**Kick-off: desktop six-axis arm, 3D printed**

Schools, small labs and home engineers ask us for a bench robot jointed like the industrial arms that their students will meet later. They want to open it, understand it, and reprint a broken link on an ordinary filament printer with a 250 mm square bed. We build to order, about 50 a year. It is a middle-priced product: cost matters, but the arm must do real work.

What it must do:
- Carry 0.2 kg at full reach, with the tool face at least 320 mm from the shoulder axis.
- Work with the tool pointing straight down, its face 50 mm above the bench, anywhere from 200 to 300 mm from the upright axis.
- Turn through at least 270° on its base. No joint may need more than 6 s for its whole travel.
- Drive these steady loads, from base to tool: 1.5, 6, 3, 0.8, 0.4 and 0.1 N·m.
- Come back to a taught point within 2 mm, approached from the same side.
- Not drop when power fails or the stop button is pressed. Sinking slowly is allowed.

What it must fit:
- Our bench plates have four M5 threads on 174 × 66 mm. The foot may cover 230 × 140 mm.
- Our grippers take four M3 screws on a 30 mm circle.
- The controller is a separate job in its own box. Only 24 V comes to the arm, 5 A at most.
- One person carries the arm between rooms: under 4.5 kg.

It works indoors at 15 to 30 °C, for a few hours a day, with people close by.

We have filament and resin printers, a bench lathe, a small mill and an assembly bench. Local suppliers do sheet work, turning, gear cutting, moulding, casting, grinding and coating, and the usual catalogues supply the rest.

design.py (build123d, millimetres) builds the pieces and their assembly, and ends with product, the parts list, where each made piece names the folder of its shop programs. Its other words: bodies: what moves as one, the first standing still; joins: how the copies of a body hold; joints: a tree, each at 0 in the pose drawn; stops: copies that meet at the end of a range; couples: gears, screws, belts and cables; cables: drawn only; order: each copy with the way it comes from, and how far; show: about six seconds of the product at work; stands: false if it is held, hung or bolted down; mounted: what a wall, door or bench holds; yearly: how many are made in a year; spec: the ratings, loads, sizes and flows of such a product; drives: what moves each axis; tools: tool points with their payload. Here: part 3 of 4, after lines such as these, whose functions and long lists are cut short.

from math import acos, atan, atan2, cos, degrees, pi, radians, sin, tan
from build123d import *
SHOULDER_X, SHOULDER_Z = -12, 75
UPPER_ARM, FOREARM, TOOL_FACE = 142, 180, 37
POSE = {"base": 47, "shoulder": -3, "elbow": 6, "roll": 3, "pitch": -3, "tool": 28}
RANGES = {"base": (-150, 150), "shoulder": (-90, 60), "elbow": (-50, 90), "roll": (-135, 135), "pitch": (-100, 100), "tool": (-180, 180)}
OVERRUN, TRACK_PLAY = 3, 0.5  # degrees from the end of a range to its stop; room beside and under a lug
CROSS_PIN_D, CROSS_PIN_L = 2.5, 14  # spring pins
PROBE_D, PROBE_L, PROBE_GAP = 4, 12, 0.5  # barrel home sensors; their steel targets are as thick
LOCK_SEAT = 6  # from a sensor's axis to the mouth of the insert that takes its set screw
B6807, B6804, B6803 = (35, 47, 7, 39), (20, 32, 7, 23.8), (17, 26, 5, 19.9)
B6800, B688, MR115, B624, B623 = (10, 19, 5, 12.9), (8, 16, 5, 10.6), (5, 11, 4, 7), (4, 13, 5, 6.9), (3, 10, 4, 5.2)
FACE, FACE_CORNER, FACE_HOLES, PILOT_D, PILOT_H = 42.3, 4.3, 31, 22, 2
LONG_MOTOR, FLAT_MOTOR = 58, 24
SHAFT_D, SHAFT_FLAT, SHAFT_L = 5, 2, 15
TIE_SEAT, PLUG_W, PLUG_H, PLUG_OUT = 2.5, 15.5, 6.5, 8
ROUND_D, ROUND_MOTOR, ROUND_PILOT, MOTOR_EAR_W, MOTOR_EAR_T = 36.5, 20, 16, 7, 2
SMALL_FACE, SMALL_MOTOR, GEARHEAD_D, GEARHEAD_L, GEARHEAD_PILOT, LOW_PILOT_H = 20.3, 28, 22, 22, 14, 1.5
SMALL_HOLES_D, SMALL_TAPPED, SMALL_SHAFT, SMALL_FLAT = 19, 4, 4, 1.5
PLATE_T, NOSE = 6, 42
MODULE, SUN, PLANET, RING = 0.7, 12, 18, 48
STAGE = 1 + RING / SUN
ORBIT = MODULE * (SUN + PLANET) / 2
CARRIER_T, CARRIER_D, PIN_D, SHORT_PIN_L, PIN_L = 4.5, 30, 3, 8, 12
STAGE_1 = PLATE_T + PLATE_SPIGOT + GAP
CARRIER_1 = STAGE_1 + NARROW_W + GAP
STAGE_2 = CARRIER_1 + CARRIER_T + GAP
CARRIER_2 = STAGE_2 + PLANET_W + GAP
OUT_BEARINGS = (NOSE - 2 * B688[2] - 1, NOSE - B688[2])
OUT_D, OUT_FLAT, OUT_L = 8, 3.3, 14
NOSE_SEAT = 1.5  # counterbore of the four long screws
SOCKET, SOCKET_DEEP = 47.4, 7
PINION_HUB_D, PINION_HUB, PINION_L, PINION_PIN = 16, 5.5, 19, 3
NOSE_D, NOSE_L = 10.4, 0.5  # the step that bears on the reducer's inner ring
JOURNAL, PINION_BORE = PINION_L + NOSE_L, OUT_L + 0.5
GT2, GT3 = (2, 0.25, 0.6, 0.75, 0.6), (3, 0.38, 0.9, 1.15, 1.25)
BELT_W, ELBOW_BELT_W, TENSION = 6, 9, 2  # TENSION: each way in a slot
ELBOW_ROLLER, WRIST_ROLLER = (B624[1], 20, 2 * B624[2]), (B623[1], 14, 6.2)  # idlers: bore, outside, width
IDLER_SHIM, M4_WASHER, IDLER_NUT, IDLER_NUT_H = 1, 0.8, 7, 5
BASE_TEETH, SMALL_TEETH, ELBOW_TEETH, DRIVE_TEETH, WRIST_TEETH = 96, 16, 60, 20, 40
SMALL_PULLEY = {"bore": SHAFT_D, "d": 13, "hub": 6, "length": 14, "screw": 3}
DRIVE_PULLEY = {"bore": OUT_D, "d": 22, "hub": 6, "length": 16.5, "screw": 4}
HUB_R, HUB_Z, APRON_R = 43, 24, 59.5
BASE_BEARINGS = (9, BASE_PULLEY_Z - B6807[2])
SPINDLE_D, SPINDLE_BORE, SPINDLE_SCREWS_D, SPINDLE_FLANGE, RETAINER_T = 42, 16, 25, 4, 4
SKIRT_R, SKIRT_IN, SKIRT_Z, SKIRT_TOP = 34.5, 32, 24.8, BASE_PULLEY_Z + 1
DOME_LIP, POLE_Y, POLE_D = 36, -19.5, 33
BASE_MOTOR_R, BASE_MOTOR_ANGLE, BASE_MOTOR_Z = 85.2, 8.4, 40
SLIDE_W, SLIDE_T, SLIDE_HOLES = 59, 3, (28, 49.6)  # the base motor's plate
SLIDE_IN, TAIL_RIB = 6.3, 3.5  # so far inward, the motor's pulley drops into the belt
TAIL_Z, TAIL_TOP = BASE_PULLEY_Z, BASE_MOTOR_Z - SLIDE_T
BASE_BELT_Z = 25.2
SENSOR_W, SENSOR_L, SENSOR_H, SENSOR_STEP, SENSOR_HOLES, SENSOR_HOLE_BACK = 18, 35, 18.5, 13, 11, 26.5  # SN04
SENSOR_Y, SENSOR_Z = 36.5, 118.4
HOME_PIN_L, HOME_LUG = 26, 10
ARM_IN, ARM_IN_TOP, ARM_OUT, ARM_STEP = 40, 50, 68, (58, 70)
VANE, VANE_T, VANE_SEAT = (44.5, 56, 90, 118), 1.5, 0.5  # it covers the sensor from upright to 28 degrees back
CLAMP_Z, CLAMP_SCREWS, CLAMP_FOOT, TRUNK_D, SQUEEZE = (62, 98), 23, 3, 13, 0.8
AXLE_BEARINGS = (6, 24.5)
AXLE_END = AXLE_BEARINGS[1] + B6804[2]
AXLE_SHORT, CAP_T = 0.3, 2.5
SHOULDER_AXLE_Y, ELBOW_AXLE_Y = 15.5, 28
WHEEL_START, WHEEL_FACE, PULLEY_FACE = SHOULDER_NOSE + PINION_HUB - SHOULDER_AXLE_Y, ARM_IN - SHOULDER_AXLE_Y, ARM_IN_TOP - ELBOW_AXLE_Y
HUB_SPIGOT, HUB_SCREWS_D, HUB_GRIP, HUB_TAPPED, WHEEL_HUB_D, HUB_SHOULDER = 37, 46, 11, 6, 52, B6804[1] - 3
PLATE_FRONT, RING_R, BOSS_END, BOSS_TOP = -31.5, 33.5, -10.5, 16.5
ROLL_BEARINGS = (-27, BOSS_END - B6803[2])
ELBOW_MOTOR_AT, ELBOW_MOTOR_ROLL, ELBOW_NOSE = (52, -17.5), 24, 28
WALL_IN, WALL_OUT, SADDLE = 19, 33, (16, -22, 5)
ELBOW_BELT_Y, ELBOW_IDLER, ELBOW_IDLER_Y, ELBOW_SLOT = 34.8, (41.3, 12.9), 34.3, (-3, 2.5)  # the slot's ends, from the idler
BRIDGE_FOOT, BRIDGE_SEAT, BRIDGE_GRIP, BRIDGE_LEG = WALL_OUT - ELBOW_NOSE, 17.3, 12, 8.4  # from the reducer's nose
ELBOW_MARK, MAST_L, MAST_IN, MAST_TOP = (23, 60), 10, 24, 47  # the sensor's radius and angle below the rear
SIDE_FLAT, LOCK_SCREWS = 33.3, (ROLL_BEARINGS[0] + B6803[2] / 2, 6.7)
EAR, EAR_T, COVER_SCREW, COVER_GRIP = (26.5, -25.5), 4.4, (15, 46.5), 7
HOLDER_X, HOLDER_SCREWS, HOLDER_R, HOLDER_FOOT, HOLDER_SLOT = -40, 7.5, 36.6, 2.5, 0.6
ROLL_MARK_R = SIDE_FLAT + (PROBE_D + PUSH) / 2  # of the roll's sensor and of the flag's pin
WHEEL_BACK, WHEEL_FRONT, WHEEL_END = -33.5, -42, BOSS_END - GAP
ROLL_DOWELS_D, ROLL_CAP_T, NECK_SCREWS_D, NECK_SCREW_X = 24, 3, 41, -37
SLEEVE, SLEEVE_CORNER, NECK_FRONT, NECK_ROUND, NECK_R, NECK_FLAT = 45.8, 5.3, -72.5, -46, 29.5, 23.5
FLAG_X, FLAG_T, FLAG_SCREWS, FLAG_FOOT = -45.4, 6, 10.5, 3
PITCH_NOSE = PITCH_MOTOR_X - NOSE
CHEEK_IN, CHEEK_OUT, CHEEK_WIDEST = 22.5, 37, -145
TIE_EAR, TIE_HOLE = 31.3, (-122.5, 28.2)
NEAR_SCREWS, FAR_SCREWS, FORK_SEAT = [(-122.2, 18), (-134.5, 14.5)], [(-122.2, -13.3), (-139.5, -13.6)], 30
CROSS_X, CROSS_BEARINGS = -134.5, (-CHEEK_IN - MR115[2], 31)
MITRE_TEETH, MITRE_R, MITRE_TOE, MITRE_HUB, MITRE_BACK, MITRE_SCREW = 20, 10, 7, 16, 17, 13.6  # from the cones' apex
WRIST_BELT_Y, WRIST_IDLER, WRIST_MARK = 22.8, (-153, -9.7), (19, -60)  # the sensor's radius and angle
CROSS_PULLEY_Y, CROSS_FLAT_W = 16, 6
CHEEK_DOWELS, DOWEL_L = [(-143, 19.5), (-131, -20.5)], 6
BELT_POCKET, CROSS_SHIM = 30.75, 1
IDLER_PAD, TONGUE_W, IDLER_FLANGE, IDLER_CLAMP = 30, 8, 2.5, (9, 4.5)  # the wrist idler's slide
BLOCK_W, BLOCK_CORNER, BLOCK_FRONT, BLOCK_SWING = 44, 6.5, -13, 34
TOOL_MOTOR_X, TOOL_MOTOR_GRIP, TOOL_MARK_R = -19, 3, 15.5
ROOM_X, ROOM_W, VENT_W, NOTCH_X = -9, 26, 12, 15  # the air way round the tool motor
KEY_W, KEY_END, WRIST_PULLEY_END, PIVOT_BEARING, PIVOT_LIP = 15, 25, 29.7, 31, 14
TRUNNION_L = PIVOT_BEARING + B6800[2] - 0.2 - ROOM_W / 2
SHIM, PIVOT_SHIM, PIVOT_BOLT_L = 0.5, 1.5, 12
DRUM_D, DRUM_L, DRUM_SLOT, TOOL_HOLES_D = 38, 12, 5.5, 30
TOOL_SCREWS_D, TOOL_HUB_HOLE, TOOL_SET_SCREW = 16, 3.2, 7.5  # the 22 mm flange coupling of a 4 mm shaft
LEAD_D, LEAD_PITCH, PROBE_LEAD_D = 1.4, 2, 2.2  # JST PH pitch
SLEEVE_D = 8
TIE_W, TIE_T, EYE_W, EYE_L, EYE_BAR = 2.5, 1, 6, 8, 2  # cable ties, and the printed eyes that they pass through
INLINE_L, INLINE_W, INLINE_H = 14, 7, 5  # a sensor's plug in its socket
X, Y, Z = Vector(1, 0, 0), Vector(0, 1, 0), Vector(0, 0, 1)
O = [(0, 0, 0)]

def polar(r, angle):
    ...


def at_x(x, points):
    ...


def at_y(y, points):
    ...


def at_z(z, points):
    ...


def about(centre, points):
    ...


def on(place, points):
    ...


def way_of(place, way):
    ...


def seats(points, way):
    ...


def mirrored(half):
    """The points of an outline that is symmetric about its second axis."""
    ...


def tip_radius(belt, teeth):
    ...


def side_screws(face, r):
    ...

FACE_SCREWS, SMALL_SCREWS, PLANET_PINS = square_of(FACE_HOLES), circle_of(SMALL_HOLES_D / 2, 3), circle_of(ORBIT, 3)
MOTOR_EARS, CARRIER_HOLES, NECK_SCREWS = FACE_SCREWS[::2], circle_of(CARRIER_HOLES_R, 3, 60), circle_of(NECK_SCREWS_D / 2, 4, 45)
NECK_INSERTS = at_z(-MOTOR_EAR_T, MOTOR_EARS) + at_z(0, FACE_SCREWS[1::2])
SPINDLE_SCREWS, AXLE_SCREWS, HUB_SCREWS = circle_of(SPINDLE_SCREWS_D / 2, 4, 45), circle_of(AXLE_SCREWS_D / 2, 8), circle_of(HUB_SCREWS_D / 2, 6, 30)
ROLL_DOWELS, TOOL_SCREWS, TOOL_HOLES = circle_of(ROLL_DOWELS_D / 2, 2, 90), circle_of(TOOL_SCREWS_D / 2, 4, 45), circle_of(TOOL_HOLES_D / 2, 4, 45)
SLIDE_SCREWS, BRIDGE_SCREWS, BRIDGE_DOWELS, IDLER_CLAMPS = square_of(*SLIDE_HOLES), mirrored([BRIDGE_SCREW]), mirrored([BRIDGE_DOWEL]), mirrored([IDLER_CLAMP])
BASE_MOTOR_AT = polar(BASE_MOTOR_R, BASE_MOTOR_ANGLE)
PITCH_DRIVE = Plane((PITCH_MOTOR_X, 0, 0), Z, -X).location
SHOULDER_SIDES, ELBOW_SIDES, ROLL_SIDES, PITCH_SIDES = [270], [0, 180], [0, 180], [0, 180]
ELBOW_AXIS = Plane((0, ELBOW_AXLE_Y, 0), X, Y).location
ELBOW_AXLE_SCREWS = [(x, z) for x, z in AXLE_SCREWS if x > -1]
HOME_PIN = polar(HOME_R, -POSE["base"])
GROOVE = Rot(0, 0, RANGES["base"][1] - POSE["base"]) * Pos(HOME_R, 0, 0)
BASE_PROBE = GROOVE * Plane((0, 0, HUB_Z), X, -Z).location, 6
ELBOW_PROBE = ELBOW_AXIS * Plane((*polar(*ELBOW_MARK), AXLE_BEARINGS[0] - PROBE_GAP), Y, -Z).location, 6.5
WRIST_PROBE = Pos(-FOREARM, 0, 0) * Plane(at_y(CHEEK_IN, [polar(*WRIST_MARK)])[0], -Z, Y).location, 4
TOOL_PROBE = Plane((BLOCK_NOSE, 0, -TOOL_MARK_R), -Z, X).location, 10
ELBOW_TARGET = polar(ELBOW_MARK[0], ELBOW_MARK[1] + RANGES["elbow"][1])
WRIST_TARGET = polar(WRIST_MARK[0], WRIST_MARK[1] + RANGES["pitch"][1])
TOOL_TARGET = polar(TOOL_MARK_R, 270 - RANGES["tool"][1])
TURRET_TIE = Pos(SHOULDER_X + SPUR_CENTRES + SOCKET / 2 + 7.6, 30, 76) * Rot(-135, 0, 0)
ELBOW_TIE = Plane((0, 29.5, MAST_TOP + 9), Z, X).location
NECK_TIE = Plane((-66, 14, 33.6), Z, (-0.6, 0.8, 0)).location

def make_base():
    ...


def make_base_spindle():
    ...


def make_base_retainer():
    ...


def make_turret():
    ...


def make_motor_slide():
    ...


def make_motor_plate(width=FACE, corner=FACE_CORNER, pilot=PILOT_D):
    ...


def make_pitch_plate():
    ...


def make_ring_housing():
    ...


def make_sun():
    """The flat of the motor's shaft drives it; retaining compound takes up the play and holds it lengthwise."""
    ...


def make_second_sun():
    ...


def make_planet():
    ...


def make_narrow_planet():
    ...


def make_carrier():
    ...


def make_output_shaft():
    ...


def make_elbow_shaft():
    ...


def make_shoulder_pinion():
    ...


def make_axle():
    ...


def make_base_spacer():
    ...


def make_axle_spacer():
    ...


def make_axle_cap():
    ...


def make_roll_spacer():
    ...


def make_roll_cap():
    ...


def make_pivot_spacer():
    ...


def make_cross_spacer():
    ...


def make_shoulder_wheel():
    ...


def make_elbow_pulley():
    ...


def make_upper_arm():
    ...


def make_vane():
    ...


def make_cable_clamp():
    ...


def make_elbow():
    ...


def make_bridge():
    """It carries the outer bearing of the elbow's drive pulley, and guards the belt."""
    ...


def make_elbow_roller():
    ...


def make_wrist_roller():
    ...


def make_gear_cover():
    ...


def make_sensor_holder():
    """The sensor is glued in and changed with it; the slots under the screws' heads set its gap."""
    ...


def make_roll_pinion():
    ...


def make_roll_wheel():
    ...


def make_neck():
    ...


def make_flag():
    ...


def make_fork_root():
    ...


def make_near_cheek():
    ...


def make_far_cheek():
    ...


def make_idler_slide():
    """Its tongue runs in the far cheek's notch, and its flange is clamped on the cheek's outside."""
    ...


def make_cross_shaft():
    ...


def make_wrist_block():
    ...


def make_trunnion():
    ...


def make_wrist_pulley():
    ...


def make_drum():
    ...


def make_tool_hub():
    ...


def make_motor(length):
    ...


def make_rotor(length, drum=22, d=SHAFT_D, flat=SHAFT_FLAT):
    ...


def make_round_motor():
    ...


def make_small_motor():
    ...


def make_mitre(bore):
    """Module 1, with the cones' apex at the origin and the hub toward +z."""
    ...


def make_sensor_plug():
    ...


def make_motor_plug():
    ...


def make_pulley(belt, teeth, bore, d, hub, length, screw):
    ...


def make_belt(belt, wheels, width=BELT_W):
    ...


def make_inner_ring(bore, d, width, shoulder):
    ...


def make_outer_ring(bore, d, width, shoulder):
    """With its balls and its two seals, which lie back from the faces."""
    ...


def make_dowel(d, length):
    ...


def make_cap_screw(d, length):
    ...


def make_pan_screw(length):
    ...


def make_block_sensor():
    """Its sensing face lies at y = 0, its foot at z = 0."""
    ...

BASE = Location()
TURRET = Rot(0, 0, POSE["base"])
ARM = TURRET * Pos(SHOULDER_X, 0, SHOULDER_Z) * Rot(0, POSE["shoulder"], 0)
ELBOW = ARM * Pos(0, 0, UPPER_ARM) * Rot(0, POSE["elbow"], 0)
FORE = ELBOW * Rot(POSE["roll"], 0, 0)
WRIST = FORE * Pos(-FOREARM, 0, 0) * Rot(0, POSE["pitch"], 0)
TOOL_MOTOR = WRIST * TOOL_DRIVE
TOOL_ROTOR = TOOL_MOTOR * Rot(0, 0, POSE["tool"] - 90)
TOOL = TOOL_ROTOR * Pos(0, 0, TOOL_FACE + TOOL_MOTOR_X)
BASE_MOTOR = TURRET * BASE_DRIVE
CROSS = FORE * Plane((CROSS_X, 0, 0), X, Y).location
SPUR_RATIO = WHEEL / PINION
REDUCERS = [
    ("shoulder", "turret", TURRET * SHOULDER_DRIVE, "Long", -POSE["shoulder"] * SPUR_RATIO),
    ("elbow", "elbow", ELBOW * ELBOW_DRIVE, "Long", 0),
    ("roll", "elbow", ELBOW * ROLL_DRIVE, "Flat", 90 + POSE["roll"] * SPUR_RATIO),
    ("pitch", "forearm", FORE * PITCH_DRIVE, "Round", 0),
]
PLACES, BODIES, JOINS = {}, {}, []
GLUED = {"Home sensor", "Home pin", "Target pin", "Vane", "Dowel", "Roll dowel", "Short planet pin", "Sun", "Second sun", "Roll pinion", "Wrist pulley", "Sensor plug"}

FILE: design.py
# Of the joins named press, the inserts are melted in, and each motor's socket is soldered in as sold
# Spring pins are drawn as squeezed. Shafts have their bearings' nominal size: their light press is the bore's own tolerance


def put(piece, body, *places, into=None):
    """Registers copies of a piece and gives their names. into: the copy that they are pressed or glued into."""
    first = len(PLACES.setdefault(piece, []))
    PLACES[piece] += places
    names = [f"{piece}-{first + k + 1}" for k in range(len(places))]
    BODIES.setdefault(body, []).extend(names)
    JOINS.extend([name, into[0], "glue" if piece in GLUED else "press"] for name in names if into)
    return names


def step(names, frame=BASE, way=Z, travel=60):
    return {"put": names, "from": way_of(frame, way), "travel": travel}


def group(name, steps):
    return {"group": name, "steps": steps}


def fit(piece, body, frame, points, way, into=None, travel=70):
    """Screws, nuts, inserts and the like, whose +z points along way; gives the step that puts them in from there."""
    return step(put(piece, body, *[frame * seat for seat in seats(points, way)], into=into), frame, way, travel)


def bearing(piece, place, way, housing, housing_body, shaft_body):
    """Both rings of a bearing, pressed into a housing from way."""
    return step(put(f"{piece} outer ring", housing_body, place, into=housing) + put(f"{piece} inner ring", shaft_body, place), place, way)


def motor_steps(size, link, body, place, angle):
    """Each motor stays closed, as it is sold."""
    length = {"Long": LONG_MOTOR, "Flat": FLAT_MOTOR, "Round": ROUND_MOTOR}[size]
    stator, rotor = put(f"{size} motor", link, place), put(f"{size} motor rotor", body, place * Rot(0, 0, angle))
    plug = put("Motor plug", link, place * Pos(FACE / 2, 0, TIE_SEAT - length), into=stator)
    steps = [{"put": stator + rotor}, step(plug, place, X, 20)]
    if size != "Round":
        steps.append(fit(f"{size} tie screw", link, place, at_z(TIE_SEAT - length, FACE_SCREWS), -Z))
    return steps, stator, rotor


def set_screw(body, place, flat, z, piece="Set screw", length=4):
    """Set screws and the wrist's pivot bolts go in with a thread locker."""
    return fit(piece, body, place, [(flat + length, 0, z)], X, travel=25)


def cross_pin(body, place, z, way, shaft, hub):
    pin = fit("Cross pin", body, place, [Z * z - way * CROSS_PIN_L / 2], way, shaft, 30)
    JOINS.append([pin["put"][0], hub[0], "press"])
    return pin


def probe_steps(body, frame, probe, link):
    """The insert of a barrel sensor's set screw; and, once its target is there, the sensor, slid in against a feeler and locked."""
    place, lock = frame * probe[0], probe[1]
    return fit("Sensor insert M3", body, place, [(LOCK_SEAT, 0, lock)], X, link, 25), [step(put("Home sensor", body, place), place), set_screw(body, place, PROBE_D / 2, lock)]


def cable_tie(body, place, link):
    tie = put("Cable tie", body, place)
    JOINS.append([tie[0], link[0], "tie"])
    return {"put": tie, "in_place": "tied"}


def looped(belt):
    return {"put": belt, "in_place": "wound"}


JOINTS, COUPLES, STOPS, MOTORS = [], [], [], {}


def hinge(name, parent, child, frame, way=Z, **more):
    JOINTS.append({"name": name, "type": "hinge", "on": parent, "moves": child, "at": frame.position, "axis": way_of(frame, way), **more})


def couple(follows, drive, ratio, between, **more):
    COUPLES.append({"follows": follows, "drive": drive, "ratio": ratio, "between": between, **more})


def from_pose(joint):
    return [end - POSE[joint] for end in RANGES[joint]]


def hard_stops(joint, between):
    STOPS.extend({"joint": joint, "at": end + side * OVERRUN, "between": between} for end, side in zip(from_pose(joint), (-1, 1)))


BODIES["base"] = []
hinge("base", "base", "turret", TURRET, range=from_pose("base"))
hinge("shoulder", "turret", "upper arm", ARM, Y, range=from_pose("shoulder"))
hinge("elbow", "upper arm", "elbow", ELBOW, Y, range=from_pose("elbow"))
hinge("roll", "elbow", "forearm", FORE, X, range=from_pose("roll"))
hinge("pitch", "forearm", "wrist", WRIST, Y, range=from_pose("pitch"))
hinge("tool", "wrist", "tool", TOOL, range=from_pose("tool"))


def reducer_steps(joint, link, place, size, angle):
    """A motor with its two planetary stages, built from the nose inward.

    The output is pressed into the inner bearing on a tube that stands in the empty outer seat; the outer bearing follows, with the anvil under the carrier.
    """
    output, carrier, rotor = f"{joint} output", f"{joint} carrier", f"{joint} rotor"
    housing = put("Ring housing", link, place)
    bearings = [bearing("Reducer bearing", place * Pos(0, 0, z), way, housing, link, output) for z, way in zip(OUT_BEARINGS, (-Z, Z))]
    steps = [{"put": housing}, bearings[0]]
    motor, stator, shaft = motor_steps(size, link, rotor, place, angle * STAGE ** 2)
    MOTORS[joint] = stator + shaft
    holders = [put("Elbow shaft" if joint == "elbow" else "Output shaft", output, place * Rot(0, 0, angle)), put("Carrier", carrier, place * Rot(0, 0, angle * STAGE))]
    second_sun = put("Second sun", carrier, place * Rot(0, 0, angle * STAGE), into=holders[1])
    sun = put("Sun", rotor, place * Rot(0, 0, angle * STAGE ** 2), into=shaft)
    for rings in bearings:
        JOINS.append([rings["put"][1], holders[0][0], "press"])
    for body in (output, carrier, rotor):
        hinge(body, link, body, place)
    stages = [
        (holders[0], output, second_sun, carrier, STAGE_2, angle, "Planet", "Planet pin", CARRIER_2 + CARRIER_T - PIN_L),
        (holders[1], carrier, sun, rotor, STAGE_1, angle * STAGE, "Narrow planet", "Short planet pin", CARRIER_1 + CARRIER_T - SHORT_PIN_L),
    ]
    for holder, body, inner, inner_body, z, turn, planet, pin, pin_z in stages:
        spots = [place * Rot(0, 0, turn + 120 * k) * Pos(ORBIT, 0, z) for k in range(3)]
        pins, planets = put(pin, body, *[spot * Pos(0, 0, pin_z - z) for spot in spots], into=holder), []
        for k, spot in enumerate(spots):
            name = f"{body} planet {k + 1}"
            planets += put(planet, name, spot * Rot(0, 0, 180 / PLANET - turn * RING / PLANET))
            hinge(name, body, name, spot)
            couple(name, body, -RING / PLANET, [planets[-1], housing[0]], planet=True)
        couple(inner_body, body, STAGE, [inner[0], planets[0]], planet=True)
        fitted = [{"put": holder}, step(pins, place, -Z, 20)] + [step(second_sun, place, Z, 20)] * (body == carrier)
        steps += [group(body, fitted), step([f"@{body}"], place, -Z), *bearings[1:] * (body == output), *(step([p], place, -Z) for p in planets)]
    plate, screw = ("Pitch plate", "Pitch reducer screw") if joint == "pitch" else ("Motor plate", "Reducer screw")
    steps += [step(put(plate, link, place), place, -Z), group(f"{joint} motor", motor + [step(sun, place, Z, 25)]), step([f"@{joint} motor"], place, -Z)]
    return steps + [fit(screw, link, place, at_z(NOSE - NOSE_SEAT, FACE_SCREWS), Z)], holders[0], place * Rot(0, 0, angle) * Pos(0, 0, NOSE)


def socket_screws(link, place, sides):
    return [fit("Tapping screw", link, place * Rot(0, 0, side), side_screws(Location(), SOCKET / 2), X, travel=30) for side in sides]


def hub_steps(piece, axle_place, turn, axle_body):
    """A wheel or pulley of the upper arm, with its bearings."""
    place = axle_place * Rot(0, 0, turn)
    hub = put(piece, "upper arm", place)
    first, second = (bearing("Axle bearing", axle_place * Pos(0, 0, z), way, hub, "upper arm", axle_body) for z, way in zip(AXLE_BEARINGS, (-Z, Z)))
    spacer = put("Axle spacer", axle_body, axle_place * Pos(0, 0, AXLE_BEARINGS[0] + B6804[2]))
    return [{"put": hub}, first, step(spacer, place), second], hub, place


def axle_end(body, place):
    return [step(put("Axle cap", body, place * Pos(0, 0, AXLE_END)), place), fit("Axle nut", body, place, [(0, 0, AXLE_END + CAP_T)], Z)]


def roller_steps(name, piece, bearings, link, place, spots):
    """An idler on a belt's back: a roller with its bearings pressed in flush."""
    roller = put(piece, name, place)
    hinge(name, link, name, place)
    rings = [bearing(bearings, place * Pos(0, 0, z), way, roller, name, link) for z, way in spots]
    return [group(name, [{"put": roller}, *rings]), step([f"@{name}"], place)], roller


(shoulder_drive, shoulder_shaft, shoulder_nose), (elbow_drive, elbow_shaft, elbow_nose), (roll_drive, roll_shaft, roll_nose), (pitch_drive, _, pitch_nose) = [reducer_steps(*r) for r in REDUCERS]

# The sensors' plugs: x along the lead, z away from the face that the socket is glued on
TOOL_PLUG = WRIST * Plane((6, -VENT_W / 2, -17.5), X, Y).location
WRIST_PLUG = FORE * Plane((-153, CHEEK_OUT, 9), X, Y).location
ELBOW_PLUGS = [ELBOW * Plane((-2, WALL_OUT, MAST_TOP - down), -X, Y).location for down in (4, 12)]

# ---- Base and turret
base, turret = put("Base", "base", BASE), put("Turret", "turret", TURRET)
SHOULDER_AXLE = TURRET * Plane((SHOULDER_X, SHOULDER_AXLE_Y, SHOULDER_Z), X, Y).location
SENSOR = TURRET * Pos(SHOULDER_X, SENSOR_Y, SENSOR_Z)
BASE_PULLEY = BASE_MOTOR * Pos(0, 0, PILOT_H + 0.6)
shoulder_pinion = put("Shoulder pinion", "shoulder output", shoulder_nose)
shoulder_drive += [step(shoulder_pinion, shoulder_nose), cross_pin("shoulder output", shoulder_nose, PINION_PIN, Y, shoulder_shaft, shoulder_pinion)]
outer_bearing = bearing("Small bearing", shoulder_nose * Pos(0, 0, JOURNAL), Z, turret, "turret", "shoulder output")  # the floating one: it stops on the pinion's step
JOINS.append([outer_bearing["put"][1], shoulder_pinion[0], "press"])
base_motor, *base_motor_parts = motor_steps("Long", "turret", "base rotor", BASE_MOTOR, 0)
MOTORS["base"] = sum(base_motor_parts, [])
base_pulley, base_belt = put("Small pulley", "base rotor", BASE_PULLEY), put("Base belt", "turret", TURRET * Pos(0, 0, BASE_BELT_Z))
base_motor += [
    step(put("Motor slide", "turret", TURRET * Pos(*BASE_MOTOR_AT, TAIL_TOP)), BASE_MOTOR),
    fit("Washer", "turret", BASE_MOTOR, at_z(SLIDE_T, FACE_SCREWS), Z), fit("Base motor screw", "turret", BASE_MOTOR, at_z(SLIDE_T + SHIM, FACE_SCREWS), Z),
    step(base_pulley, BASE_MOTOR), set_screw("base rotor", BASE_PULLEY, SHAFT_FLAT, SMALL_PULLEY["hub"] / 2),
]
hinge("base rotor", "turret", "base rotor", BASE_MOTOR)
turret_steps = [
    {"put": turret},
    fit("Insert M4", "turret", TURRET, at_z(SKIRT_TOP + SPINDLE_FLANGE, SPINDLE_SCREWS), -Z, turret),
    fit("Short insert M3", "turret", TURRET, at_z(TAIL_TOP, about(BASE_MOTOR_AT, SLIDE_SCREWS)), Z, turret),
    fit("Home pin", "turret", TURRET, [(*HOME_PIN, HUB_Z + PROBE_GAP + HOME_PIN_L)], -Z, turret),
    step(put("Axle", "turret", SHOULDER_AXLE), TURRET, Y),
    # these eight are tightened once the arm is on, with the spur pair's mesh set within the play of the axle's flange
    fit("Shoulder axle screw", "turret", SHOULDER_AXLE, at_z(POLE_Y - SHOULDER_AXLE_Y, AXLE_SCREWS), -Z),
    fit("Shoulder bolt", "turret", SHOULDER_AXLE, [(0, 0, POLE_Y - SHOULDER_AXLE_Y)], -Z, travel=110),
    group("shoulder drive", shoulder_drive), step(["@shoulder drive"], TURRET, -Y, 90), *socket_screws("turret", REDUCERS[0][2], SHOULDER_SIDES), outer_bearing,
    step(put("Block sensor", "turret", SENSOR)),
    fit("Sensor screw", "turret", SENSOR, [(s * SENSOR_HOLES / 2, -SENSOR_HOLE_BACK, SENSOR_STEP) for s in (-1, 1)], Z),
    step(put("Base spindle", "turret", TURRET), way=-Z),
]
retainer = put("Base retainer", "turret", TURRET * Pos(0, 0, BASE_BEARINGS[0] - RETAINER_T))
lock_insert, base_sensor = probe_steps("base", BASE, BASE_PROBE, base)
base_steps = [
    {"put": base}, lock_insert,
    bearing("Base bearing", Pos(0, 0, BASE_BEARINGS[1]), Z, base, "base", "turret"),
    step(put("Base spacer", "turret", Pos(0, 0, BASE_BEARINGS[0] + B6807[2])), way=-Z),
    bearing("Base bearing", Pos(0, 0, BASE_BEARINGS[0]), -Z, base, "base", "turret"),
    looped(base_belt), group("turret", turret_steps), step(["@turret"]), step(retainer, way=-Z),
    fit("Spindle screw", "turret", TURRET, at_z(BASE_BEARINGS[0] - RETAINER_T, SPINDLE_SCREWS), -Z), *base_sensor,
    # the motor is dropped into the slack belt, slid outward to tension it, and clamped from above
    group("base motor", base_motor), {"put": ["@base motor"], "path": [way_of(TURRET, Vector(*polar(-SLIDE_IN, BASE_MOTOR_ANGLE))), Z * 100]},
    fit("Slide screw", "turret", TURRET, at_z(BASE_MOTOR_Z, about(BASE_MOTOR_AT, SLIDE_SCREWS)), Z, travel=100),
]

# ---- Upper arm
ELBOW_AXLE = ELBOW * ELBOW_AXIS
upper_arm = put("Upper arm", "upper arm", ARM)

wheel_steps, shoulder_wheel, _ = hub_steps("Shoulder wheel", SHOULDER_AXLE, POSE["shoulder"], "turret")
pulley_steps, elbow_pulley, pulley_place = hub_steps("Elbow pulley", ELBOW_AXLE, -POSE["elbow"], "elbow")
pulley_steps[1:1] = [fit("Insert M3", "upper arm", pulley_place, at_z(PULLEY_FACE, HUB_SCREWS), Z, elbow_pulley),
                     fit("Target pin", "upper arm", pulley_place, [(*ELBOW_TARGET, AXLE_BEARINGS[0] + DOWEL_L)], -Z, elbow_pulley)]
arm_steps = [
    {"put": upper_arm},
    group("shoulder wheel", wheel_steps), step(["@shoulder wheel"], ARM, -Y),
    group("elbow pulley", pulley_steps), step(["@elbow pulley"], ARM, -Y),
    fit("Hub screw", "upper arm", ARM, at_y(ARM_IN + HUB_GRIP, HUB_SCREWS) + at_y(ARM_IN_TOP + HUB_GRIP, about((0, UPPER_ARM), HUB_SCREWS)), Y),
    step(put("Vane", "upper arm", ARM * Pos(0, ARM_IN + VANE_SEAT, 0) * Rot(90, 0, 0), into=upper_arm), ARM, -Y),
    step(put("Cable clamp", "upper arm", *[ARM * Pos(0, ARM_OUT, z) for z in CLAMP_Z]), ARM, Y),
    fit("Tapping screw", "upper arm", ARM, [(s * CLAMP_SCREWS / 2, ARM_OUT + CLAMP_FOOT, z) for s in (-1, 1) for z in CLAMP_Z], Y),
]

# ---- Wrist and tool
block_copy, drum = put("Wrist block", "wrist", WRIST), put("Drum", "tool", TOOL)
MOTORS["tool"] = put("Tool motor", "wrist", TOOL_MOTOR) + put("Tool motor rotor", "tool", TOOL_ROTOR)
tool_plug = put("Motor plug", "wrist", TOOL_MOTOR * Pos(SMALL_FACE / 2, 0, TIE_SEAT - GEARHEAD_L - SMALL_MOTOR), into=MOTORS["tool"])
wrist_pulley = put("Wrist pulley", "wrist", WRIST, into=block_copy)
lock_insert, tool_sensor = probe_steps("wrist", WRIST, TOOL_PROBE, block_copy)
wrist_steps = [
    {"put": block_copy}, lock_insert,
    *({"put": put("Trunnion", "wrist", WRIST * seats([(0, s * ROOM_W / 2, 0)], Y * s)[0], into=block_copy),
       "path": [way_of(WRIST, Y * -s * (TRUNNION_L + 1)), way_of(WRIST, X * 60)]} for s in (-1, 1)),
    fit("Target pin", "wrist", WRIST, at_y(BLOCK_W / 2 - DOWEL_L, [WRIST_TARGET]), Y, block_copy),
    step(wrist_pulley, WRIST, Y), step(MOTORS["tool"], WRIST, X, 90), step(tool_plug, WRIST, Z, 20),
    fit("Tool motor screw", "wrist", TOOL_MOTOR, at_z(TOOL_MOTOR_GRIP, SMALL_SCREWS), Z),
    group("tool", [{"put": drum}, fit("Insert M3", "tool", TOOL, at_z(0, TOOL_HOLES), Z, drum), fit("Target pin", "tool", TOOL, [(*TOOL_TARGET, DOWEL_L - DRUM_L)], -Z, drum),
                   step(put("Tool hub", "tool", TOOL), TOOL), fit("Tapping screw", "tool", TOOL, at_z(0, TOOL_SCREWS), Z)]),
    step(["@tool"], TOOL), set_screw("tool", TOOL, SMALL_FLAT, -TOOL_SET_SCREW),
    *tool_sensor, step(put("Sensor plug", "wrist", TOOL_PLUG, into=block_copy), WRIST, -Z, 20),
    *(fit("Pivot spacer", "wrist", WRIST, [(0, s * KEY_END, 0)], Y * s) for s in (-1, 1)),
]

# ---- Forearm
CROSS_TURNED = CROSS * Rot(0, 0, 180 / MITRE_TEETH)
MITRE_WHEEL, CROSS_PULLEY = CROSS_TURNED * Rot(180, 0, 0), CROSS_TURNED * Pos(0, 0, CROSS_PULLEY_Y)
MITRE_PINION = pitch_nose * Pos(0, 0, PITCH_NOSE - CROSS_X) * Rot(180, 0, 0)
roll_wheel, neck, flag = (put(piece, "forearm", FORE) for piece in ("Roll wheel", "Neck", "Flag"))
mitre_pinion = put("Mitre pinion", "pitch output", MITRE_PINION)
neck_steps = [{"put": neck}, fit("Insert M3", "forearm", FORE * PITCH_DRIVE, NECK_INSERTS, Z, neck), fit("Insert M3", "forearm", FORE, at_x(WHEEL_FRONT, NECK_SCREWS), X, neck)]
pitch_drive[-1:-1] = [group("neck", neck_steps), step(["@neck"], FORE, X)]
pitch_drive += [fit("Mitre shim", "pitch output", pitch_nose, O, Z), step(mitre_pinion, pitch_nose), set_screw("pitch output", MITRE_PINION, OUT_FLAT, MITRE_SCREW, "Set screw M4", 6)]
cross_shaft = put("Cross shaft", "cross shaft", CROSS_TURNED * Pos(0, 0, CROSS_BEARINGS[0]))
mitre_wheel, cross_pulley = put("Mitre wheel", "cross shaft", MITRE_WHEEL), put("Small pulley", "cross shaft", CROSS_PULLEY)
hinge("cross shaft", "forearm", "cross shaft", CROSS)
near_cheek, far_cheek = put("Near cheek", "forearm", FORE), put("Far cheek", "forearm", FORE)
# Both bearings are pressed onto the cross shaft by their inner rings, with the anvil under its other end
cross_bearings = [bearing("Small bearing", CROSS * Pos(0, 0, y), way, cheek, "forearm", "cross shaft") for y, way, cheek in zip(CROSS_BEARINGS, (-Z, Z), (near_cheek, far_cheek))]
JOINS.extend([rings["put"][1], cross_shaft[0], "press"] for rings in cross_bearings)
cross_steps = [
    {"put": cross_shaft}, step(mitre_wheel, CROSS, -Z), set_screw("cross shaft", MITRE_WHEEL, SHAFT_FLAT, MITRE_SCREW, "Set screw M4", 6),
    fit("Cross spacer", "cross shaft", CROSS, [(0, 0, -MITRE_BACK)], -Z),
    step(cross_pulley, CROSS), set_screw("cross shaft", CROSS_PULLEY, SHAFT_FLAT, SMALL_PULLEY["hub"] / 2),
    fit("Cross shim", "cross shaft", CROSS, [(0, 0, CROSS_BEARINGS[1] - CROSS_SHIM)], Z), *cross_bearings,
]


def cheek_steps(cheek, side, inserts):
    out = Y * side
    return [{"put": cheek}, fit("Insert M3", "forearm", FORE, at_y(side * CHEEK_IN, inserts), -out, cheek),
            fit("Dowel", "forearm", FORE, at_y(side * (CHEEK_IN + DOWEL_L / 2), CHEEK_DOWELS), -out, cheek),
            bearing("Pivot bearing", WRIST * seats([(0, side * PIVOT_BEARING, 0)], out)[0], -Z, cheek, "forearm", "wrist")]


near_steps, far_steps = cheek_steps(near_cheek, -1, FAR_SCREWS), cheek_steps(far_cheek, 1, NEAR_SCREWS)
IDLER_SLIDE = FORE * Pos(*at_y(0, [WRIST_IDLER])[0])
lock_insert, wrist_sensor = probe_steps("forearm", FORE, WRIST_PROBE, far_cheek)
far_steps += [lock_insert, fit("Insert M3", "forearm", IDLER_SLIDE, at_y(CHEEK_OUT, IDLER_CLAMPS), Y, far_cheek)]
idler_slide, roller_place = put("Idler slide", "forearm", IDLER_SLIDE), IDLER_SLIDE * seats([(0, IDLER_PAD - IDLER_SHIM, 0)], -Y)[0]
steps, wrist_idler = roller_steps("wrist idler", "Wrist roller", "Idler bearing", "forearm", roller_place, [(0, -Z)])
slide_steps = [
    {"put": idler_slide}, fit("Insert M3", "forearm", IDLER_SLIDE, [(0, IDLER_PAD, 0)], -Y, idler_slide), fit("Idler shim", "forearm", IDLER_SLIDE, [(0, IDLER_PAD, 0)], -Y),
    *steps, fit("Wrist idler screw", "forearm", roller_place, [(0, 0, B623[2])], Z),
]
wrist_belt = put("Wrist belt", "forearm", FORE * Pos(0, WRIST_BELT_Y + BELT_W, 0) * Rot(90, 0, 0))
forearm_steps = [
    {"put": put("Fork root", "forearm", FORE)},
    group("cross shaft", cross_steps), step(["@cross shaft"], FORE, -Y, 80),
    group("near cheek", near_steps), step(["@near cheek"], FORE, -Y),
    group("pitch drive", pitch_drive), step(["@pitch drive"], FORE, X, 80), *socket_screws("forearm", REDUCERS[3][2], PITCH_SIDES),
    group("wrist", wrist_steps), step(["@wrist"], FORE, Y, 80), looped(wrist_belt),
    group("far cheek", far_steps), step(["@far cheek"], FORE, Y),
    *(fit("Fork screw", "forearm", FORE, at_y(s * FORK_SEAT, points), Y * s, travel=80) for s, points in ((-1, NEAR_SCREWS), (1, FAR_SCREWS))),
    *(fit(piece, "wrist", WRIST, [(0, s * (PIVOT_BEARING + B6800[2] + y), 0)], Y * s) for piece, y in (("Pivot shim", 0), ("Pivot bolt", PIVOT_SHIM)) for s in (-1, 1)),
    # the fork is closed over a slack belt; the idler is then pushed up against it, and clamped from outside
    group("idler slide", slide_steps), step(["@idler slide"], FORE, -Z, 40),
    *(fit(piece, "forearm", IDLER_SLIDE, at_y(CHEEK_OUT + IDLER_FLANGE + y, IDLER_CLAMPS), Y) for piece, y in (("Washer", 0), ("Slide screw", SHIM))),
    *wrist_sensor, step(put("Sensor plug", "forearm", WRIST_PLUG, into=far_cheek), WRIST_PLUG),
    group("flag", [{"put": flag}, fit("Target pin", "forearm", FORE, [(FLAG_X, -ROLL_MARK_R, 0)], -X, flag)]), step(["@flag"], FORE, -Y),
    fit("Tapping screw", "forearm", FORE, [(FLAG_X - FLAG_T / 2, -NECK_FLAT - FLAG_FOOT, s * FLAG_SCREWS) for s in (-1, 1)], -Y),
    group("roll wheel", [{"put": roll_wheel}, step(put("Axle nut", "forearm", FORE * Plane((WHEEL_FRONT + 5, 0, 0), Z, -X).location), FORE, -X),
                         fit("Roll dowel", "forearm", FORE, at_x(WHEEL_FRONT + PIN_L / 2, ROLL_DOWELS), -X, roll_wheel)]),
    step(["@roll wheel"], FORE, X), *(fit(piece, "forearm", FORE, at_x(NECK_SCREW_X + x, NECK_SCREWS), X) for piece, x in (("Washer", 0), ("Neck screw", SHIM))),
]

# ---- Elbow
elbow = put("Elbow", "elbow", ELBOW)
HOLDER, DRIVE_PULLEY_AT = ELBOW * Pos(HOLDER_X, -SIDE_FLAT, 0), elbow_nose * Pos(0, 0, NOSE_L)
roll_pinion, drive_pulley = put("Roll pinion", "roll output", roll_nose, into=roll_shaft), put("Drive pulley", "elbow output", DRIVE_PULLEY_AT)
roll_drive.append(step(roll_pinion, roll_nose))
elbow_drive += [step(drive_pulley, elbow_nose), set_screw("elbow output", DRIVE_PULLEY_AT, OUT_FLAT, DRIVE_PULLEY["hub"] / 2, "Set screw M4", 6)]
holder, cover, bridge = put("Sensor holder", "elbow", HOLDER), put("Gear cover", "elbow", ELBOW), put("Bridge", "elbow", elbow_nose)
bridge_bearing = bearing("Small bearing", elbow_nose * Pos(0, 0, BRIDGE_SEAT), Z, bridge, "elbow", "elbow output")  # the floating one: it stops on the shaft's step
JOINS.append([bridge_bearing["put"][1], elbow_shaft[0], "press"])
holder_steps = [{"put": holder}, fit("Home sensor", "elbow", ELBOW, [(FLAG_X + PROBE_GAP, -ROLL_MARK_R, 0)], X, holder)]
lock_insert, elbow_sensor = probe_steps("elbow", ELBOW, ELBOW_PROBE, elbow)
elbow_belt = put("Elbow belt", "elbow", ELBOW * Pos(0, ELBOW_BELT_Y + ELBOW_BELT_W, 0) * Rot(90, 0, 0))
roll_seat = lambda x: ELBOW * seats([(x, 0, 0)], X)[0]
elbow_steps = [
    {"put": elbow}, lock_insert,
    fit("Cover insert M3", "elbow", ELBOW, at_x(PLATE_FRONT, mirrored([COVER_SCREW])), -X, elbow),
    fit("Short insert M3", "elbow", elbow_nose, at_z(BRIDGE_FOOT, BRIDGE_SCREWS), Z, elbow),
    bearing("Roll bearing", roll_seat(ROLL_BEARINGS[0]), -Z, elbow, "elbow", "forearm"),
    step(put("Roll spacer", "forearm", roll_seat(ROLL_BEARINGS[0] + B6803[2])), ELBOW, X, 130),
    bearing("Roll bearing", roll_seat(ROLL_BEARINGS[1]), Z, elbow, "elbow", "forearm") | {"travel": 130},
    fit("Lock screw", "elbow", ELBOW, [(LOCK_SCREWS[0], -SIDE_FLAT, s * LOCK_SCREWS[1]) for s in (-1, 1)], -Y),
    group("roll drive", roll_drive), step(["@roll drive"], ELBOW, X, 140), *socket_screws("elbow", REDUCERS[2][2], ROLL_SIDES),
    group("cover", [{"put": cover}, fit("Cover insert M3", "elbow", HOLDER, [(0, 0, s * HOLDER_SCREWS) for s in (-1, 1)], -Y, cover)]), step(["@cover"], ELBOW, -X),
    fit("Ear screw", "elbow", ELBOW, at_x(PLATE_FRONT - EAR_T, mirrored([EAR])), -X),
    fit("Cover screw", "elbow", ELBOW, at_x(PLATE_FRONT - COVER_GRIP, mirrored([COVER_SCREW])), -X),
    step(put("Axle", "elbow", ELBOW_AXLE), ELBOW, Y),
    fit("Elbow axle screw", "elbow", ELBOW, at_y(WALL_IN, ELBOW_AXLE_SCREWS), -Y, travel=90), fit("Elbow bolt", "elbow", ELBOW, [(0, WALL_IN, 0)], -Y, travel=130),
    group("forearm", forearm_steps), step(["@forearm"], ELBOW, -X),
    fit("Roll cap", "forearm", ELBOW, [(BOSS_END, 0, 0)], X, travel=130), fit("Roll bolt", "forearm", ELBOW, [(BOSS_END + ROLL_CAP_T, 0, 0)], X, travel=140),
    group("holder", holder_steps), step(["@holder"], ELBOW, -Y), fit("Holder screw", "elbow", HOLDER, [(0, -HOLDER_FOOT, s * HOLDER_SCREWS) for s in (-1, 1)], -Y),
    group("elbow drive", elbow_drive), step(["@elbow drive"], ELBOW, -Y, 110), *socket_screws("elbow", REDUCERS[1][2], ELBOW_SIDES), looped(elbow_belt),
    group("bridge", [{"put": bridge}, fit("Dowel", "elbow", elbow_nose, at_z(BRIDGE_FOOT + DOWEL_L / 2, BRIDGE_DOWELS), -Z, bridge), bridge_bearing]), step(["@bridge"], elbow_nose),
    fit("Bridge screw", "elbow", elbow_nose, at_z(BRIDGE_FOOT + BRIDGE_GRIP, BRIDGE_SCREWS), Z),
    step(put("Sensor plug", "elbow", *ELBOW_PLUGS, into=elbow), ELBOW, Y),
]
# The elbow goes onto the arm with a slack belt; its idler follows
ROLLER = ELBOW * Plane(at_y(ELBOW_IDLER_Y, [ELBOW_IDLER])[0], X, Y).location * Rot(0, 0, ELBOW_MOTOR_ROLL - 45)
steps, elbow_idler = roller_steps("elbow idler", "Elbow roller", "Roller bearing", "elbow", ROLLER, [(0, -Z), (B624[2], Z)])
idler_steps = [
    step(put("Idler nut", "elbow", ROLLER * Pos(0, 0, ELBOW_NOSE - SOCKET_DEEP + IDLER_NUT_H - ELBOW_IDLER_Y) * Rot(180, 0, 0)), ROLLER, -Z, 110),
    fit("Washer M4", "elbow", ROLLER, [(0, 0, -M4_WASHER)], Z), *steps, fit("Elbow idler screw", "elbow", ROLLER, [(0, 0, ELBOW_ROLLER[2])], Z),
]
ORDER = [
    *base_steps,
    group("upper arm", arm_steps), step(["@upper arm"], ARM, Y), *axle_end("turret", SHOULDER_AXLE),
    group("elbow", elbow_steps), step(["@elbow"], ARM, -Y), *axle_end("elbow", ELBOW_AXLE), *idler_steps, *elbow_sensor,
    cable_tie("turret", TURRET * TURRET_TIE, turret), cable_tie("elbow", ELBOW * ELBOW_TIE, elbow), cable_tie("forearm", FORE * NECK_TIE, neck),
]

hard_stops("base", retainer + base)
hard_stops("shoulder", upper_arm + turret)
hard_stops("elbow", elbow + elbow_pulley)
hard_stops("roll", roll_wheel + elbow)
hard_stops("pitch", block_copy + near_cheek)

# ---- The last stage of each joint
couple("base rotor", "base", BASE_TEETH / SMALL_TEETH, base_pulley + base, belt=base_belt[0])
couple("shoulder output", "shoulder", -SPUR_RATIO, shoulder_pinion + shoulder_wheel)
couple("elbow output", "elbow", -ELBOW_TEETH / DRIVE_TEETH, drive_pulley + elbow_pulley, belt=elbow_belt[0])
couple("roll output", "roll", SPUR_RATIO, roll_pinion + roll_wheel)
couple("cross shaft", "pitch", WRIST_TEETH / SMALL_TEETH, cross_pulley + wrist_pulley, belt=wrist_belt[0])
couple("pitch output", "cross shaft", -1, mitre_pinion + mitre_wheel)
couple("elbow idler", "elbow output", -2 * tip_radius(GT3, DRIVE_TEETH) / ELBOW_ROLLER[1], elbow_idler + drive_pulley, belt=elbow_belt[0], crossed=True)
couple("wrist idler", "cross shaft", 2 * tip_radius(GT2, SMALL_TEETH) / WRIST_ROLLER[1], wrist_idler + cross_pulley, belt=wrist_belt[0], crossed=True)  # its axis points the other way

BASE_BELT = [(0, 0, tip_radius(GT2, BASE_TEETH)), (*BASE_MOTOR_AT, tip_radius(GT2, SMALL_TEETH))]
ELBOW_BELT = [(0, 0, tip_radius(GT3, ELBOW_TEETH)), (*ELBOW_MOTOR_AT, tip_radius(GT3, DRIVE_TEETH)), (*ELBOW_IDLER, -ELBOW_ROLLER[1] / 2 - GT3[4] - 0.02)]
WRIST_BELT = [(-FOREARM, 0, tip_radius(GT2, WRIST_TEETH)), (*WRIST_IDLER, -WRIST_ROLLER[1] / 2 - GT2[4] - 0.02), (CROSS_X, 0, tip_radius(GT2, SMALL_TEETH))]


# ================================================================ Cables

def cable(d, finish, *legs):
    """legs: (body, frame, points in that frame). At each point the cable heads as the arc through its neighbours does."""
    stops = [(body, p) for body, frame, points in legs for p in on(frame, points)]
    runs = [b - a for (_, a), (_, b) in zip(stops, stops[1:])]
    ways = [runs[0], *(a.normalized() * b.length + b.normalized() * a.length for a, b in zip(runs, runs[1:])), runs[-1]]
    return {"d": d, "finish": finish, "through": [[body, p, way.normalized()] for (body, p), way in zip(stops, ways)]}


def motor_leads(motor, start, body, frame, path, spread, colours=("red", "blue", "green", "black")):
    """Four leads that leave a motor side by side at start, and run together at the end of path."""
    leads = []
    for side, colour in zip((-1.5, -0.5, 0.5, 1.5), colours):
        first = [Vector(start) + Vector(x, side * LEAD_PITCH, 0) for x in (0, 1.5)]
        rest = [Vector(p) + spread * side * LEAD_D * (1 if p != path[-1] else 0.7) for p in path]
        leads.append(cable(LEAD_D, f"{colour} plastic", (motor[0], motor[1], first), (body, frame, rest)))
    return leads


def through(tie):
    return on(tie, [(0, 0, -EYE_L / 2), (0, 0, EYE_L / 2)])


def plug_of(length, face=FACE):
    return face / 2 + PLUG_OUT, 0, TIE_SEAT + PLUG_H / 2 - length


def sensor_lead(d, body, plug, before, after):
    """A sensor's own lead up to its plug, and the harness's lead from that plug's socket on."""
    into, out_of = ((body, plug, [(x, 0, INLINE_H / 2) for x in ends]) for ends in ((-INLINE_L / 2 - 2, -INLINE_L / 2), (INLINE_L / 2, INLINE_L / 2 + 2)))
    return [cable(d, CORD, *before, into), cable(PROBE_LEAD_D, CORD, out_of, *after)]


def behind(probe):
    return on(probe[0], [(0, 0, PROBE_L), (0, 0, PROBE_L + 3)])


BRAID, CORD = "#1a1816 plastic", "black rubber"
WRIST_SLEEVE = [(-142, 0, 71), (-126, 0, 76), (-103, 0, 78), (-80, -2, 75), (-64, -8, 66), (-57, -11, 51), (-59, -5, 38)]
# The wrist sleeve is not tied to the elbow: from the neck's tie it hangs free as far as the trunk on the upper arm.
# That is 230 mm, where the worst corner of roll and elbow takes 200 round the neck and the arm's head.
ROLL_LOOP = [(-73, 25, 44), (-72, 31, 61), (-58, 33, 71), (-43, 32, 70), (-24, 33, 69), (0, 42, 69), (10, 60, 65), (0, 78, 53), (-8, 85, 30), (-8, 81, 5)]
REAR_SLEEVE = [(94, -22, 51), (111, -15, 60), (122, 2, 68), (112, 22, 69), (75, 33, 65), (34, 32, 60)]
ELBOW_LOOP = [(-15, 36, 56), (-21, 52, 52), (-20, 68, 39), (-17, 76, 16)]
TRUNK_Y = ARM_OUT + (TRUNK_D - SQUEEZE) / 2
FORK = (-5, TRUNK_Y + 2, 126)  # where both sleeves enter the trunk
TRUNK_ON_ARM = [FORK, *((0, TRUNK_Y, z + dz) for z in CLAMP_Z[::-1] for dz in (4, -4)), (-2, 76, 30), (-14, 77, 2)]
TRUNK_ON_BENCH = [(-114, 34, 55), (-137, 28, 41), (-147, 5, 23), (-135, -27, 11), (-103, -59, 8), (-62, -80, 7), (-18, -87, 7), (21, -81, 8), (64, -65, 9), (103, -47, 10), (135, -34, 11)]
# The slack that the trunk and the shoulder sensor's lead take up as they wind once round the base, at the low end of its range
SPARE_LOOP = [(168, -26, 8), (210, -13, 7), (250, -1, 7), (281, -3, 7), (304, -23, 7), (310, -52, 7), (297, -79, 7), (270, -94, 7), (224, -102, 7)]
BESIDE_LOOP = [(166, -18, 6), (208, -3, 3), (248, 9, 2), (285, 6, 2), (313, -18, 2), (320, -53, 2), (305, -85, 2), (273, -104, 2)]
HARNESS_PLUG = Pos(185, -118, 0) * Rot(0, 0, 112)
HARNESS_END = ("base", HARNESS_PLUG, [(0, -4, 8), (0, 0, 8)])
BENCH_PLUGS = [HARNESS_PLUG * Pos(x, -32, 0) * Rot(0, 0, 90) for x in (-10, -20)]
ELBOW_LEADS = [(28, 4, 9), (42, 9, 16), (48, 19, 29)]
TURRET_SLEEVE = [(56, 12, 96), *through(TURRET_TIE), (55, 54, 56), (38, 76, 38), (5, 88, 42), (-22, 84, 58), (-40, 79, 65)]
ORDER += [step(put("Harness plug", "base", HARNESS_PLUG)), step(put("Sensor plug", "base", *BENCH_PLUGS))]

wrist_sleeve = cable(SLEEVE_D, BRAID, ("forearm", FORE, WRIST_SLEEVE + through(NECK_TIE)), ("elbow", ELBOW, ROLL_LOOP), ("upper arm", ARM, [FORK]))
CABLES = [
    wrist_sleeve,
    {"d": SLEEVE_D + 0.4, "finish": "black plastic", "through": wrist_sleeve["through"][4:10]},  # tape, round the sleeve at the neck
    cable(SLEEVE_D, BRAID, ("elbow", ELBOW, REAR_SLEEVE + through(ELBOW_TIE)[::-1] + ELBOW_LOOP), ("upper arm", ARM, [FORK])),
    cable(SLEEVE_D, BRAID, ("turret", TURRET, TURRET_SLEEVE)),
    cable(TRUNK_D, BRAID, ("upper arm", ARM, TRUNK_ON_ARM), ("turret", TURRET, [(-47, 81, 63)]), ("base", BASE, TRUNK_ON_BENCH + SPARE_LOOP), HARNESS_END),
    *motor_leads(("turret", BASE_MOTOR), plug_of(LONG_MOTOR), "turret", TURRET, [(80, -24, 95), (70, -24, 101), (59, -13, 106), (56, 2, 103), TURRET_SLEEVE[0]], Z),
    *motor_leads(("turret", REDUCERS[0][2]), plug_of(LONG_MOTOR), "turret", TURRET, [(64, -77, 79), (66, -66, 90), (72, -48, 97), (70, -28, 97), (58, -14, 100), (55, 2, 99), TURRET_SLEEVE[0]], Z),
    *motor_leads(("elbow", REDUCERS[1][2]), plug_of(LONG_MOTOR), "elbow", ELBOW, [(64, -63, 17), (56, -53, 26), (58, -39, 34), (77, -28, 44), REAR_SLEEVE[0]], X),
    *motor_leads(("elbow", REDUCERS[2][2]), plug_of(FLAT_MOTOR), "elbow", ELBOW, [(38, -36, 39), (56, -31, 42), (78, -25, 47), REAR_SLEEVE[0]], Z),
    *motor_leads(("forearm", REDUCERS[3][2]), plug_of(ROUND_MOTOR), "forearm", FORE, [(-60, -3, 37)], Y),
    *motor_leads(("wrist", TOOL_MOTOR), plug_of(GEARHEAD_L + SMALL_MOTOR, SMALL_FACE), "forearm", FORE,
                 [(-153, 0, 27), (-153, 0, 36), (-155, 0, 47), (-154, 0, 58), (-150, 0, 66), WRIST_SLEEVE[0]], (X + Y) * 0.7, ("yellow", "black", "blue", "red")),
    *sensor_lead(3.5, "base", BENCH_PLUGS[0],
                 [("turret", SENSOR, [(0, -SENSOR_L - 1.5, 7), (0, -SENSOR_L - 4, 7)]), ("turret", TURRET, [(-14, -16, 123), (-18, -28, 113), (-24, -36, 96), (-36, -30, 52), (-48, -30, 33)]),
                  ("base", BASE, [(-10, -63, 16), (3, -66, 3), (31, -65, 2), (60, -60, 5), (84, -49, 13), (111, -41, 14), (135, -34, 12), *BESIDE_LOOP])], [HARNESS_END]),
    *sensor_lead(PROBE_LEAD_D, "base", BENCH_PLUGS[1],
                 [("base", GROOVE, [(0, 0, HUB_Z - PROBE_L), (0, 0, 10), (2.6, 0, 4.6), (9, 0, 2), (22, 0, 1.2)]),
                  ("base", BASE, [(-9, 78, 1.2), (12, 84, 1.2), (50, 73, 1.2), (100, 53, 1.2), (121, 51, 1.2), (143, 45, 1.2), (160, 30, 1.2), (203, 18, 1.2), (250, 17, 1.2), (288, 11, 1.2), (318, -16, 1.2), (325, -54, 1.2), (309, -89, 1.2), (275, -109, 1.2)])],
                 [HARNESS_END]),
    *sensor_lead(PROBE_LEAD_D, "elbow", ELBOW_PLUGS[1], [("elbow", ELBOW, [*behind(ELBOW_PROBE), (15, 11, -17), (19, 6, -6), *ELBOW_LEADS, (33, 33, 35)])],
                 [("elbow", ELBOW, [(-19, 40, 40), ELBOW_LOOP[1]])]),
    *sensor_lead(PROBE_LEAD_D, "elbow", ELBOW_PLUGS[0],
                 [("elbow", ELBOW, [(FLAG_X + PROBE_GAP + PROBE_L, -ROLL_MARK_R, 0), (-20, -ROLL_MARK_R, 0), (-7, -34, 0), (5, -24, 0), (18, -8, 2), *ELBOW_LEADS, (33, 33, 42)])],
                 [("elbow", ELBOW, [(-19, 41, 46), ELBOW_LOOP[1]])]),
    *sensor_lead(PROBE_LEAD_D, "forearm", WRIST_PLUG, [("forearm", FORE, [*behind(WRIST_PROBE), (-172, 46, -9), (-171, 46, 3)])],
                 [("forearm", FORE, [(-133, 41, 13), (-126, 38, 24), *(at_y(y, [TIE_HOLE])[0] for y in (28, CHEEK_IN - 1)), (-115, 13, 29), (-98, 9, 27), (-76, 7, 28), (-66, 3, 34), WRIST_SLEEVE[-1]])]),
    *sensor_lead(PROBE_LEAD_D, "wrist", TOOL_PLUG, [("wrist", WRIST, behind(TOOL_PROBE))],
                 [("wrist", WRIST, [(21, -8, -15.5), (24, -11.6, -9), (24, -11.6, 0), (24, -11.6, 9), (24, -10, 21)]), ("forearm", FORE, [(-157, -4, 38), (-158, -1, 52), (-153, 2, 65), WRIST_SLEEVE[0]])]),
]


def copies(name, piece):
    return [place * piece for place in PLACES[name]]


if __name__ == "__main__":
    assembly = Compound(children=[
        *copies("Base", make_base()),  # Base
        *copies("Base spindle", make_base_spindle()),  # Base spindle
        *copies("Base retainer", make_base_retainer()),  # Base retainer
        *copies("Turret", make_turret()),  # Turret
        *copies("Motor slide", make_motor_slide()),  # Motor slide
        *copies("Motor plate", make_motor_plate()),  # Motor plate
        *copies("Pitch plate", make_pitch_plate()),  # Pitch plate
        *copies("Ring housing", make_ring_housing()),  # Ring housing
        *copies("Sun", make_sun()),  # Sun
        *copies("Second sun", make_second_sun()),  # Second sun
        *copies("Planet", make_planet()),  # Planet
        *copies("Narrow planet", make_narrow_planet()),  # Narrow planet
        *copies("Carrier", make_carrier()),  # Carrier
        *copies("Shoulder wheel", make_shoulder_wheel()),  # Shoulder wheel
        *copies("Elbow pulley", make_elbow_pulley()),  # Elbow pulley
        *copies("Upper arm", make_upper_arm()),  # Upper arm
        *copies("Vane", make_vane()),  # Vane
        *copies("Cable clamp", make_cable_clamp()),  # Cable clamp
        *copies("Elbow", make_elbow()),  # Elbow
        *copies("Bridge", make_bridge()),  # Bridge
        *copies("Elbow roller", make_elbow_roller()),  # Elbow roller
        *copies("Gear cover", make_gear_cover()),  # Gear cover
        *copies("Sensor holder", make_sensor_holder()),  # Sensor holder
        *copies("Roll pinion", make_roll_pinion()),  # Roll pinion
        *copies("Roll wheel", make_roll_wheel()),  # Roll wheel
        *copies("Neck", make_neck()),  # Neck
        *copies("Flag", make_flag()),  # Flag
        *copies("Fork root", make_fork_root()),  # Fork root
        *copies("Near cheek", make_near_cheek()),  # Near cheek
        *copies("Far cheek", make_far_cheek()),  # Far cheek
        *copies("Idler slide", make_idler_slide()),  # Idler slide
        *copies("Wrist roller", make_wrist_roller()),  # Wrist roller
        *copies("Wrist block", make_wrist_block()),  # Wrist block
        *copies("Wrist pulley", make_wrist_pulley()),  # Wrist pulley
        *copies("Drum", make_drum()),  # Drum
        *copies("Output shaft", make_output_shaft()),  # Output shaft
        *copies("Elbow shaft", make_elbow_shaft()),  # Elbow shaft
        *copies("Shoulder pinion", make_shoulder_pinion()),  # Shoulder pinion
        *copies("Cross shaft", make_cross_shaft()),  # Cross shaft
        *copies("Axle", make_axle()),  # Axle
        *copies("Base spacer", make_base_spacer()),  # Base spacer
        *copies("Axle spacer", make_axle_spacer()),  # Axle spacer
        *copies("Axle cap", make_axle_cap()),  # Axle cap
        *copies("Roll spacer", make_roll_spacer()),  # Roll spacer
        *copies("Roll cap", make_roll_cap()),  # Roll cap
        *copies("Pivot spacer", make_pivot_spacer()),  # Pivot spacer
        *copies("Cross spacer", make_cross_spacer()),  # Cross spacer

        *copies("Trunnion", make_trunnion()),  # Trunnion
        *copies("Tool hub", make_tool_hub()),  # Tool hub
        *copies("Mitre pinion", make_mitre(OUT_D)),  # Mitre pinion
        *copies("Mitre wheel", make_mitre(SHAFT_D)),  # Mitre wheel
        *copies("Long motor", make_motor(LONG_MOTOR)),  # Long motor
        *copies("Long motor rotor", make_rotor(LONG_MOTOR)),  # Long motor rotor
        *copies("Long tie screw", make_pan_screw(50)),  # Long tie screw
        *copies("Flat motor", make_motor(FLAT_MOTOR)),  # Flat motor
        *copies("Flat motor rotor", make_rotor(FLAT_MOTOR)),  # Flat motor rotor
        *copies("Round motor", make_round_motor()),  # Round motor
        *copies("Round motor rotor", make_rotor(ROUND_MOTOR)),  # Round motor rotor
        *copies("Tool motor", make_small_motor()),  # Tool motor
        *copies("Tool motor rotor", make_rotor(GEARHEAD_L, 16, SMALL_SHAFT, SMALL_FLAT)),  # Tool motor rotor
        *copies("Motor plug", make_motor_plug()),  # Motor plug
        *copies("Sensor plug", make_sensor_plug()),  # Sensor plug
        *copies("Small pulley", make_pulley(GT2, SMALL_TEETH, **SMALL_PULLEY)),  # Small pulley
        *copies("Drive pulley", make_pulley(GT3, DRIVE_TEETH, **DRIVE_PULLEY)),  # Drive pulley
        *copies("Base belt", make_belt(GT2, BASE_BELT)),  # Base belt
        *copies("Elbow belt", make_belt(GT3, ELBOW_BELT, ELBOW_BELT_W)),  # Elbow belt
        *copies("Wrist belt", make_belt(GT2, WRIST_BELT)),  # Wrist belt
        *copies("Block sensor", make_block_sensor()),  # Block sensor
        *copies("Home sensor", make_dowel(PROBE_D, PROBE_L)),  # Home sensor
        *copies("Base bearing outer ring", make_outer_ring(*B6807)),  # Base bearing outer ring
        *copies("Base bearing inner ring", make_inner_ring(*B6807)),  # Base bearing inner ring
        *copies("Axle bearing outer ring", make_outer_ring(*B6804)),  # Axle bearing outer ring
        *copies("Axle bearing inner ring", make_inner_ring(*B6804)),  # Axle bearing inner ring
        *copies("Roll bearing outer ring", make_outer_ring(*B6803)),  # Roll bearing outer ring
        *copies("Roll bearing inner ring", make_inner_ring(*B6803)),  # Roll bearing inner ring
        *copies("Reducer bearing outer ring", make_outer_ring(*B688)),  # Reducer bearing outer ring
        *copies("Reducer bearing inner ring", make_inner_ring(*B688)),  # Reducer bearing inner ring
        *copies("Pivot bearing outer ring", make_outer_ring(*B6800)),  # Pivot bearing outer ring
        *copies("Pivot bearing inner ring", make_inner_ring(*B6800)),  # Pivot bearing inner ring
        *copies("Small bearing outer ring", make_outer_ring(*MR115)),  # Small bearing outer ring
        *copies("Small bearing inner ring", make_inner_ring(*MR115)),  # Small bearing inner ring
        *copies("Idler bearing outer ring", make_outer_ring(*B623)),  # Idler bearing outer ring
        *copies("Idler bearing inner ring", make_inner_ring(*B623)),  # Idler bearing inner ring
        *copies("Roller bearing outer ring", make_outer_ring(*B624)),  # Roller bearing outer ring
        *copies("Roller bearing inner ring", make_inner_ring(*B624)),  # Roller bearing inner ring
        *copies("Reducer screw", make_cap_screw(3, 45)),  # Reducer screw
        *copies("Pitch reducer screw", make_cap_screw(3, 50)),  # Pitch reducer screw
        *copies("Shoulder axle screw", make_cap_screw(3, 40)),  # Shoulder axle screw
        *copies("Elbow axle screw", make_cap_screw(3, 14)),  # Elbow axle screw
        *copies("Shoulder bolt", make_cap_screw(5, 80)),  # Shoulder bolt
        *copies("Elbow bolt", make_cap_screw(5, 50)),  # Elbow bolt
        *copies("Roll bolt", make_cap_screw(5, 40)),  # Roll bolt
        *copies("Spindle screw", make_cap_screw(4, 40)),  # Spindle screw
        *copies("Hub screw", make_cap_screw(3, 16)),  # Hub screw
        *copies("Bridge screw", make_cap_screw(3, 16)),  # Bridge screw
        *copies("Base motor screw", make_cap_screw(3, 8)),  # Base motor screw
        *copies("Slide screw", make_cap_screw(3, 8)),  # Slide screw
        *copies("Cover screw", make_cap_screw(3, 10)),  # Cover screw
        *copies("Fork screw", make_cap_screw(3, 60)),  # Fork screw
        *copies("Neck screw", make_cap_screw(3, 12)),  # Neck screw
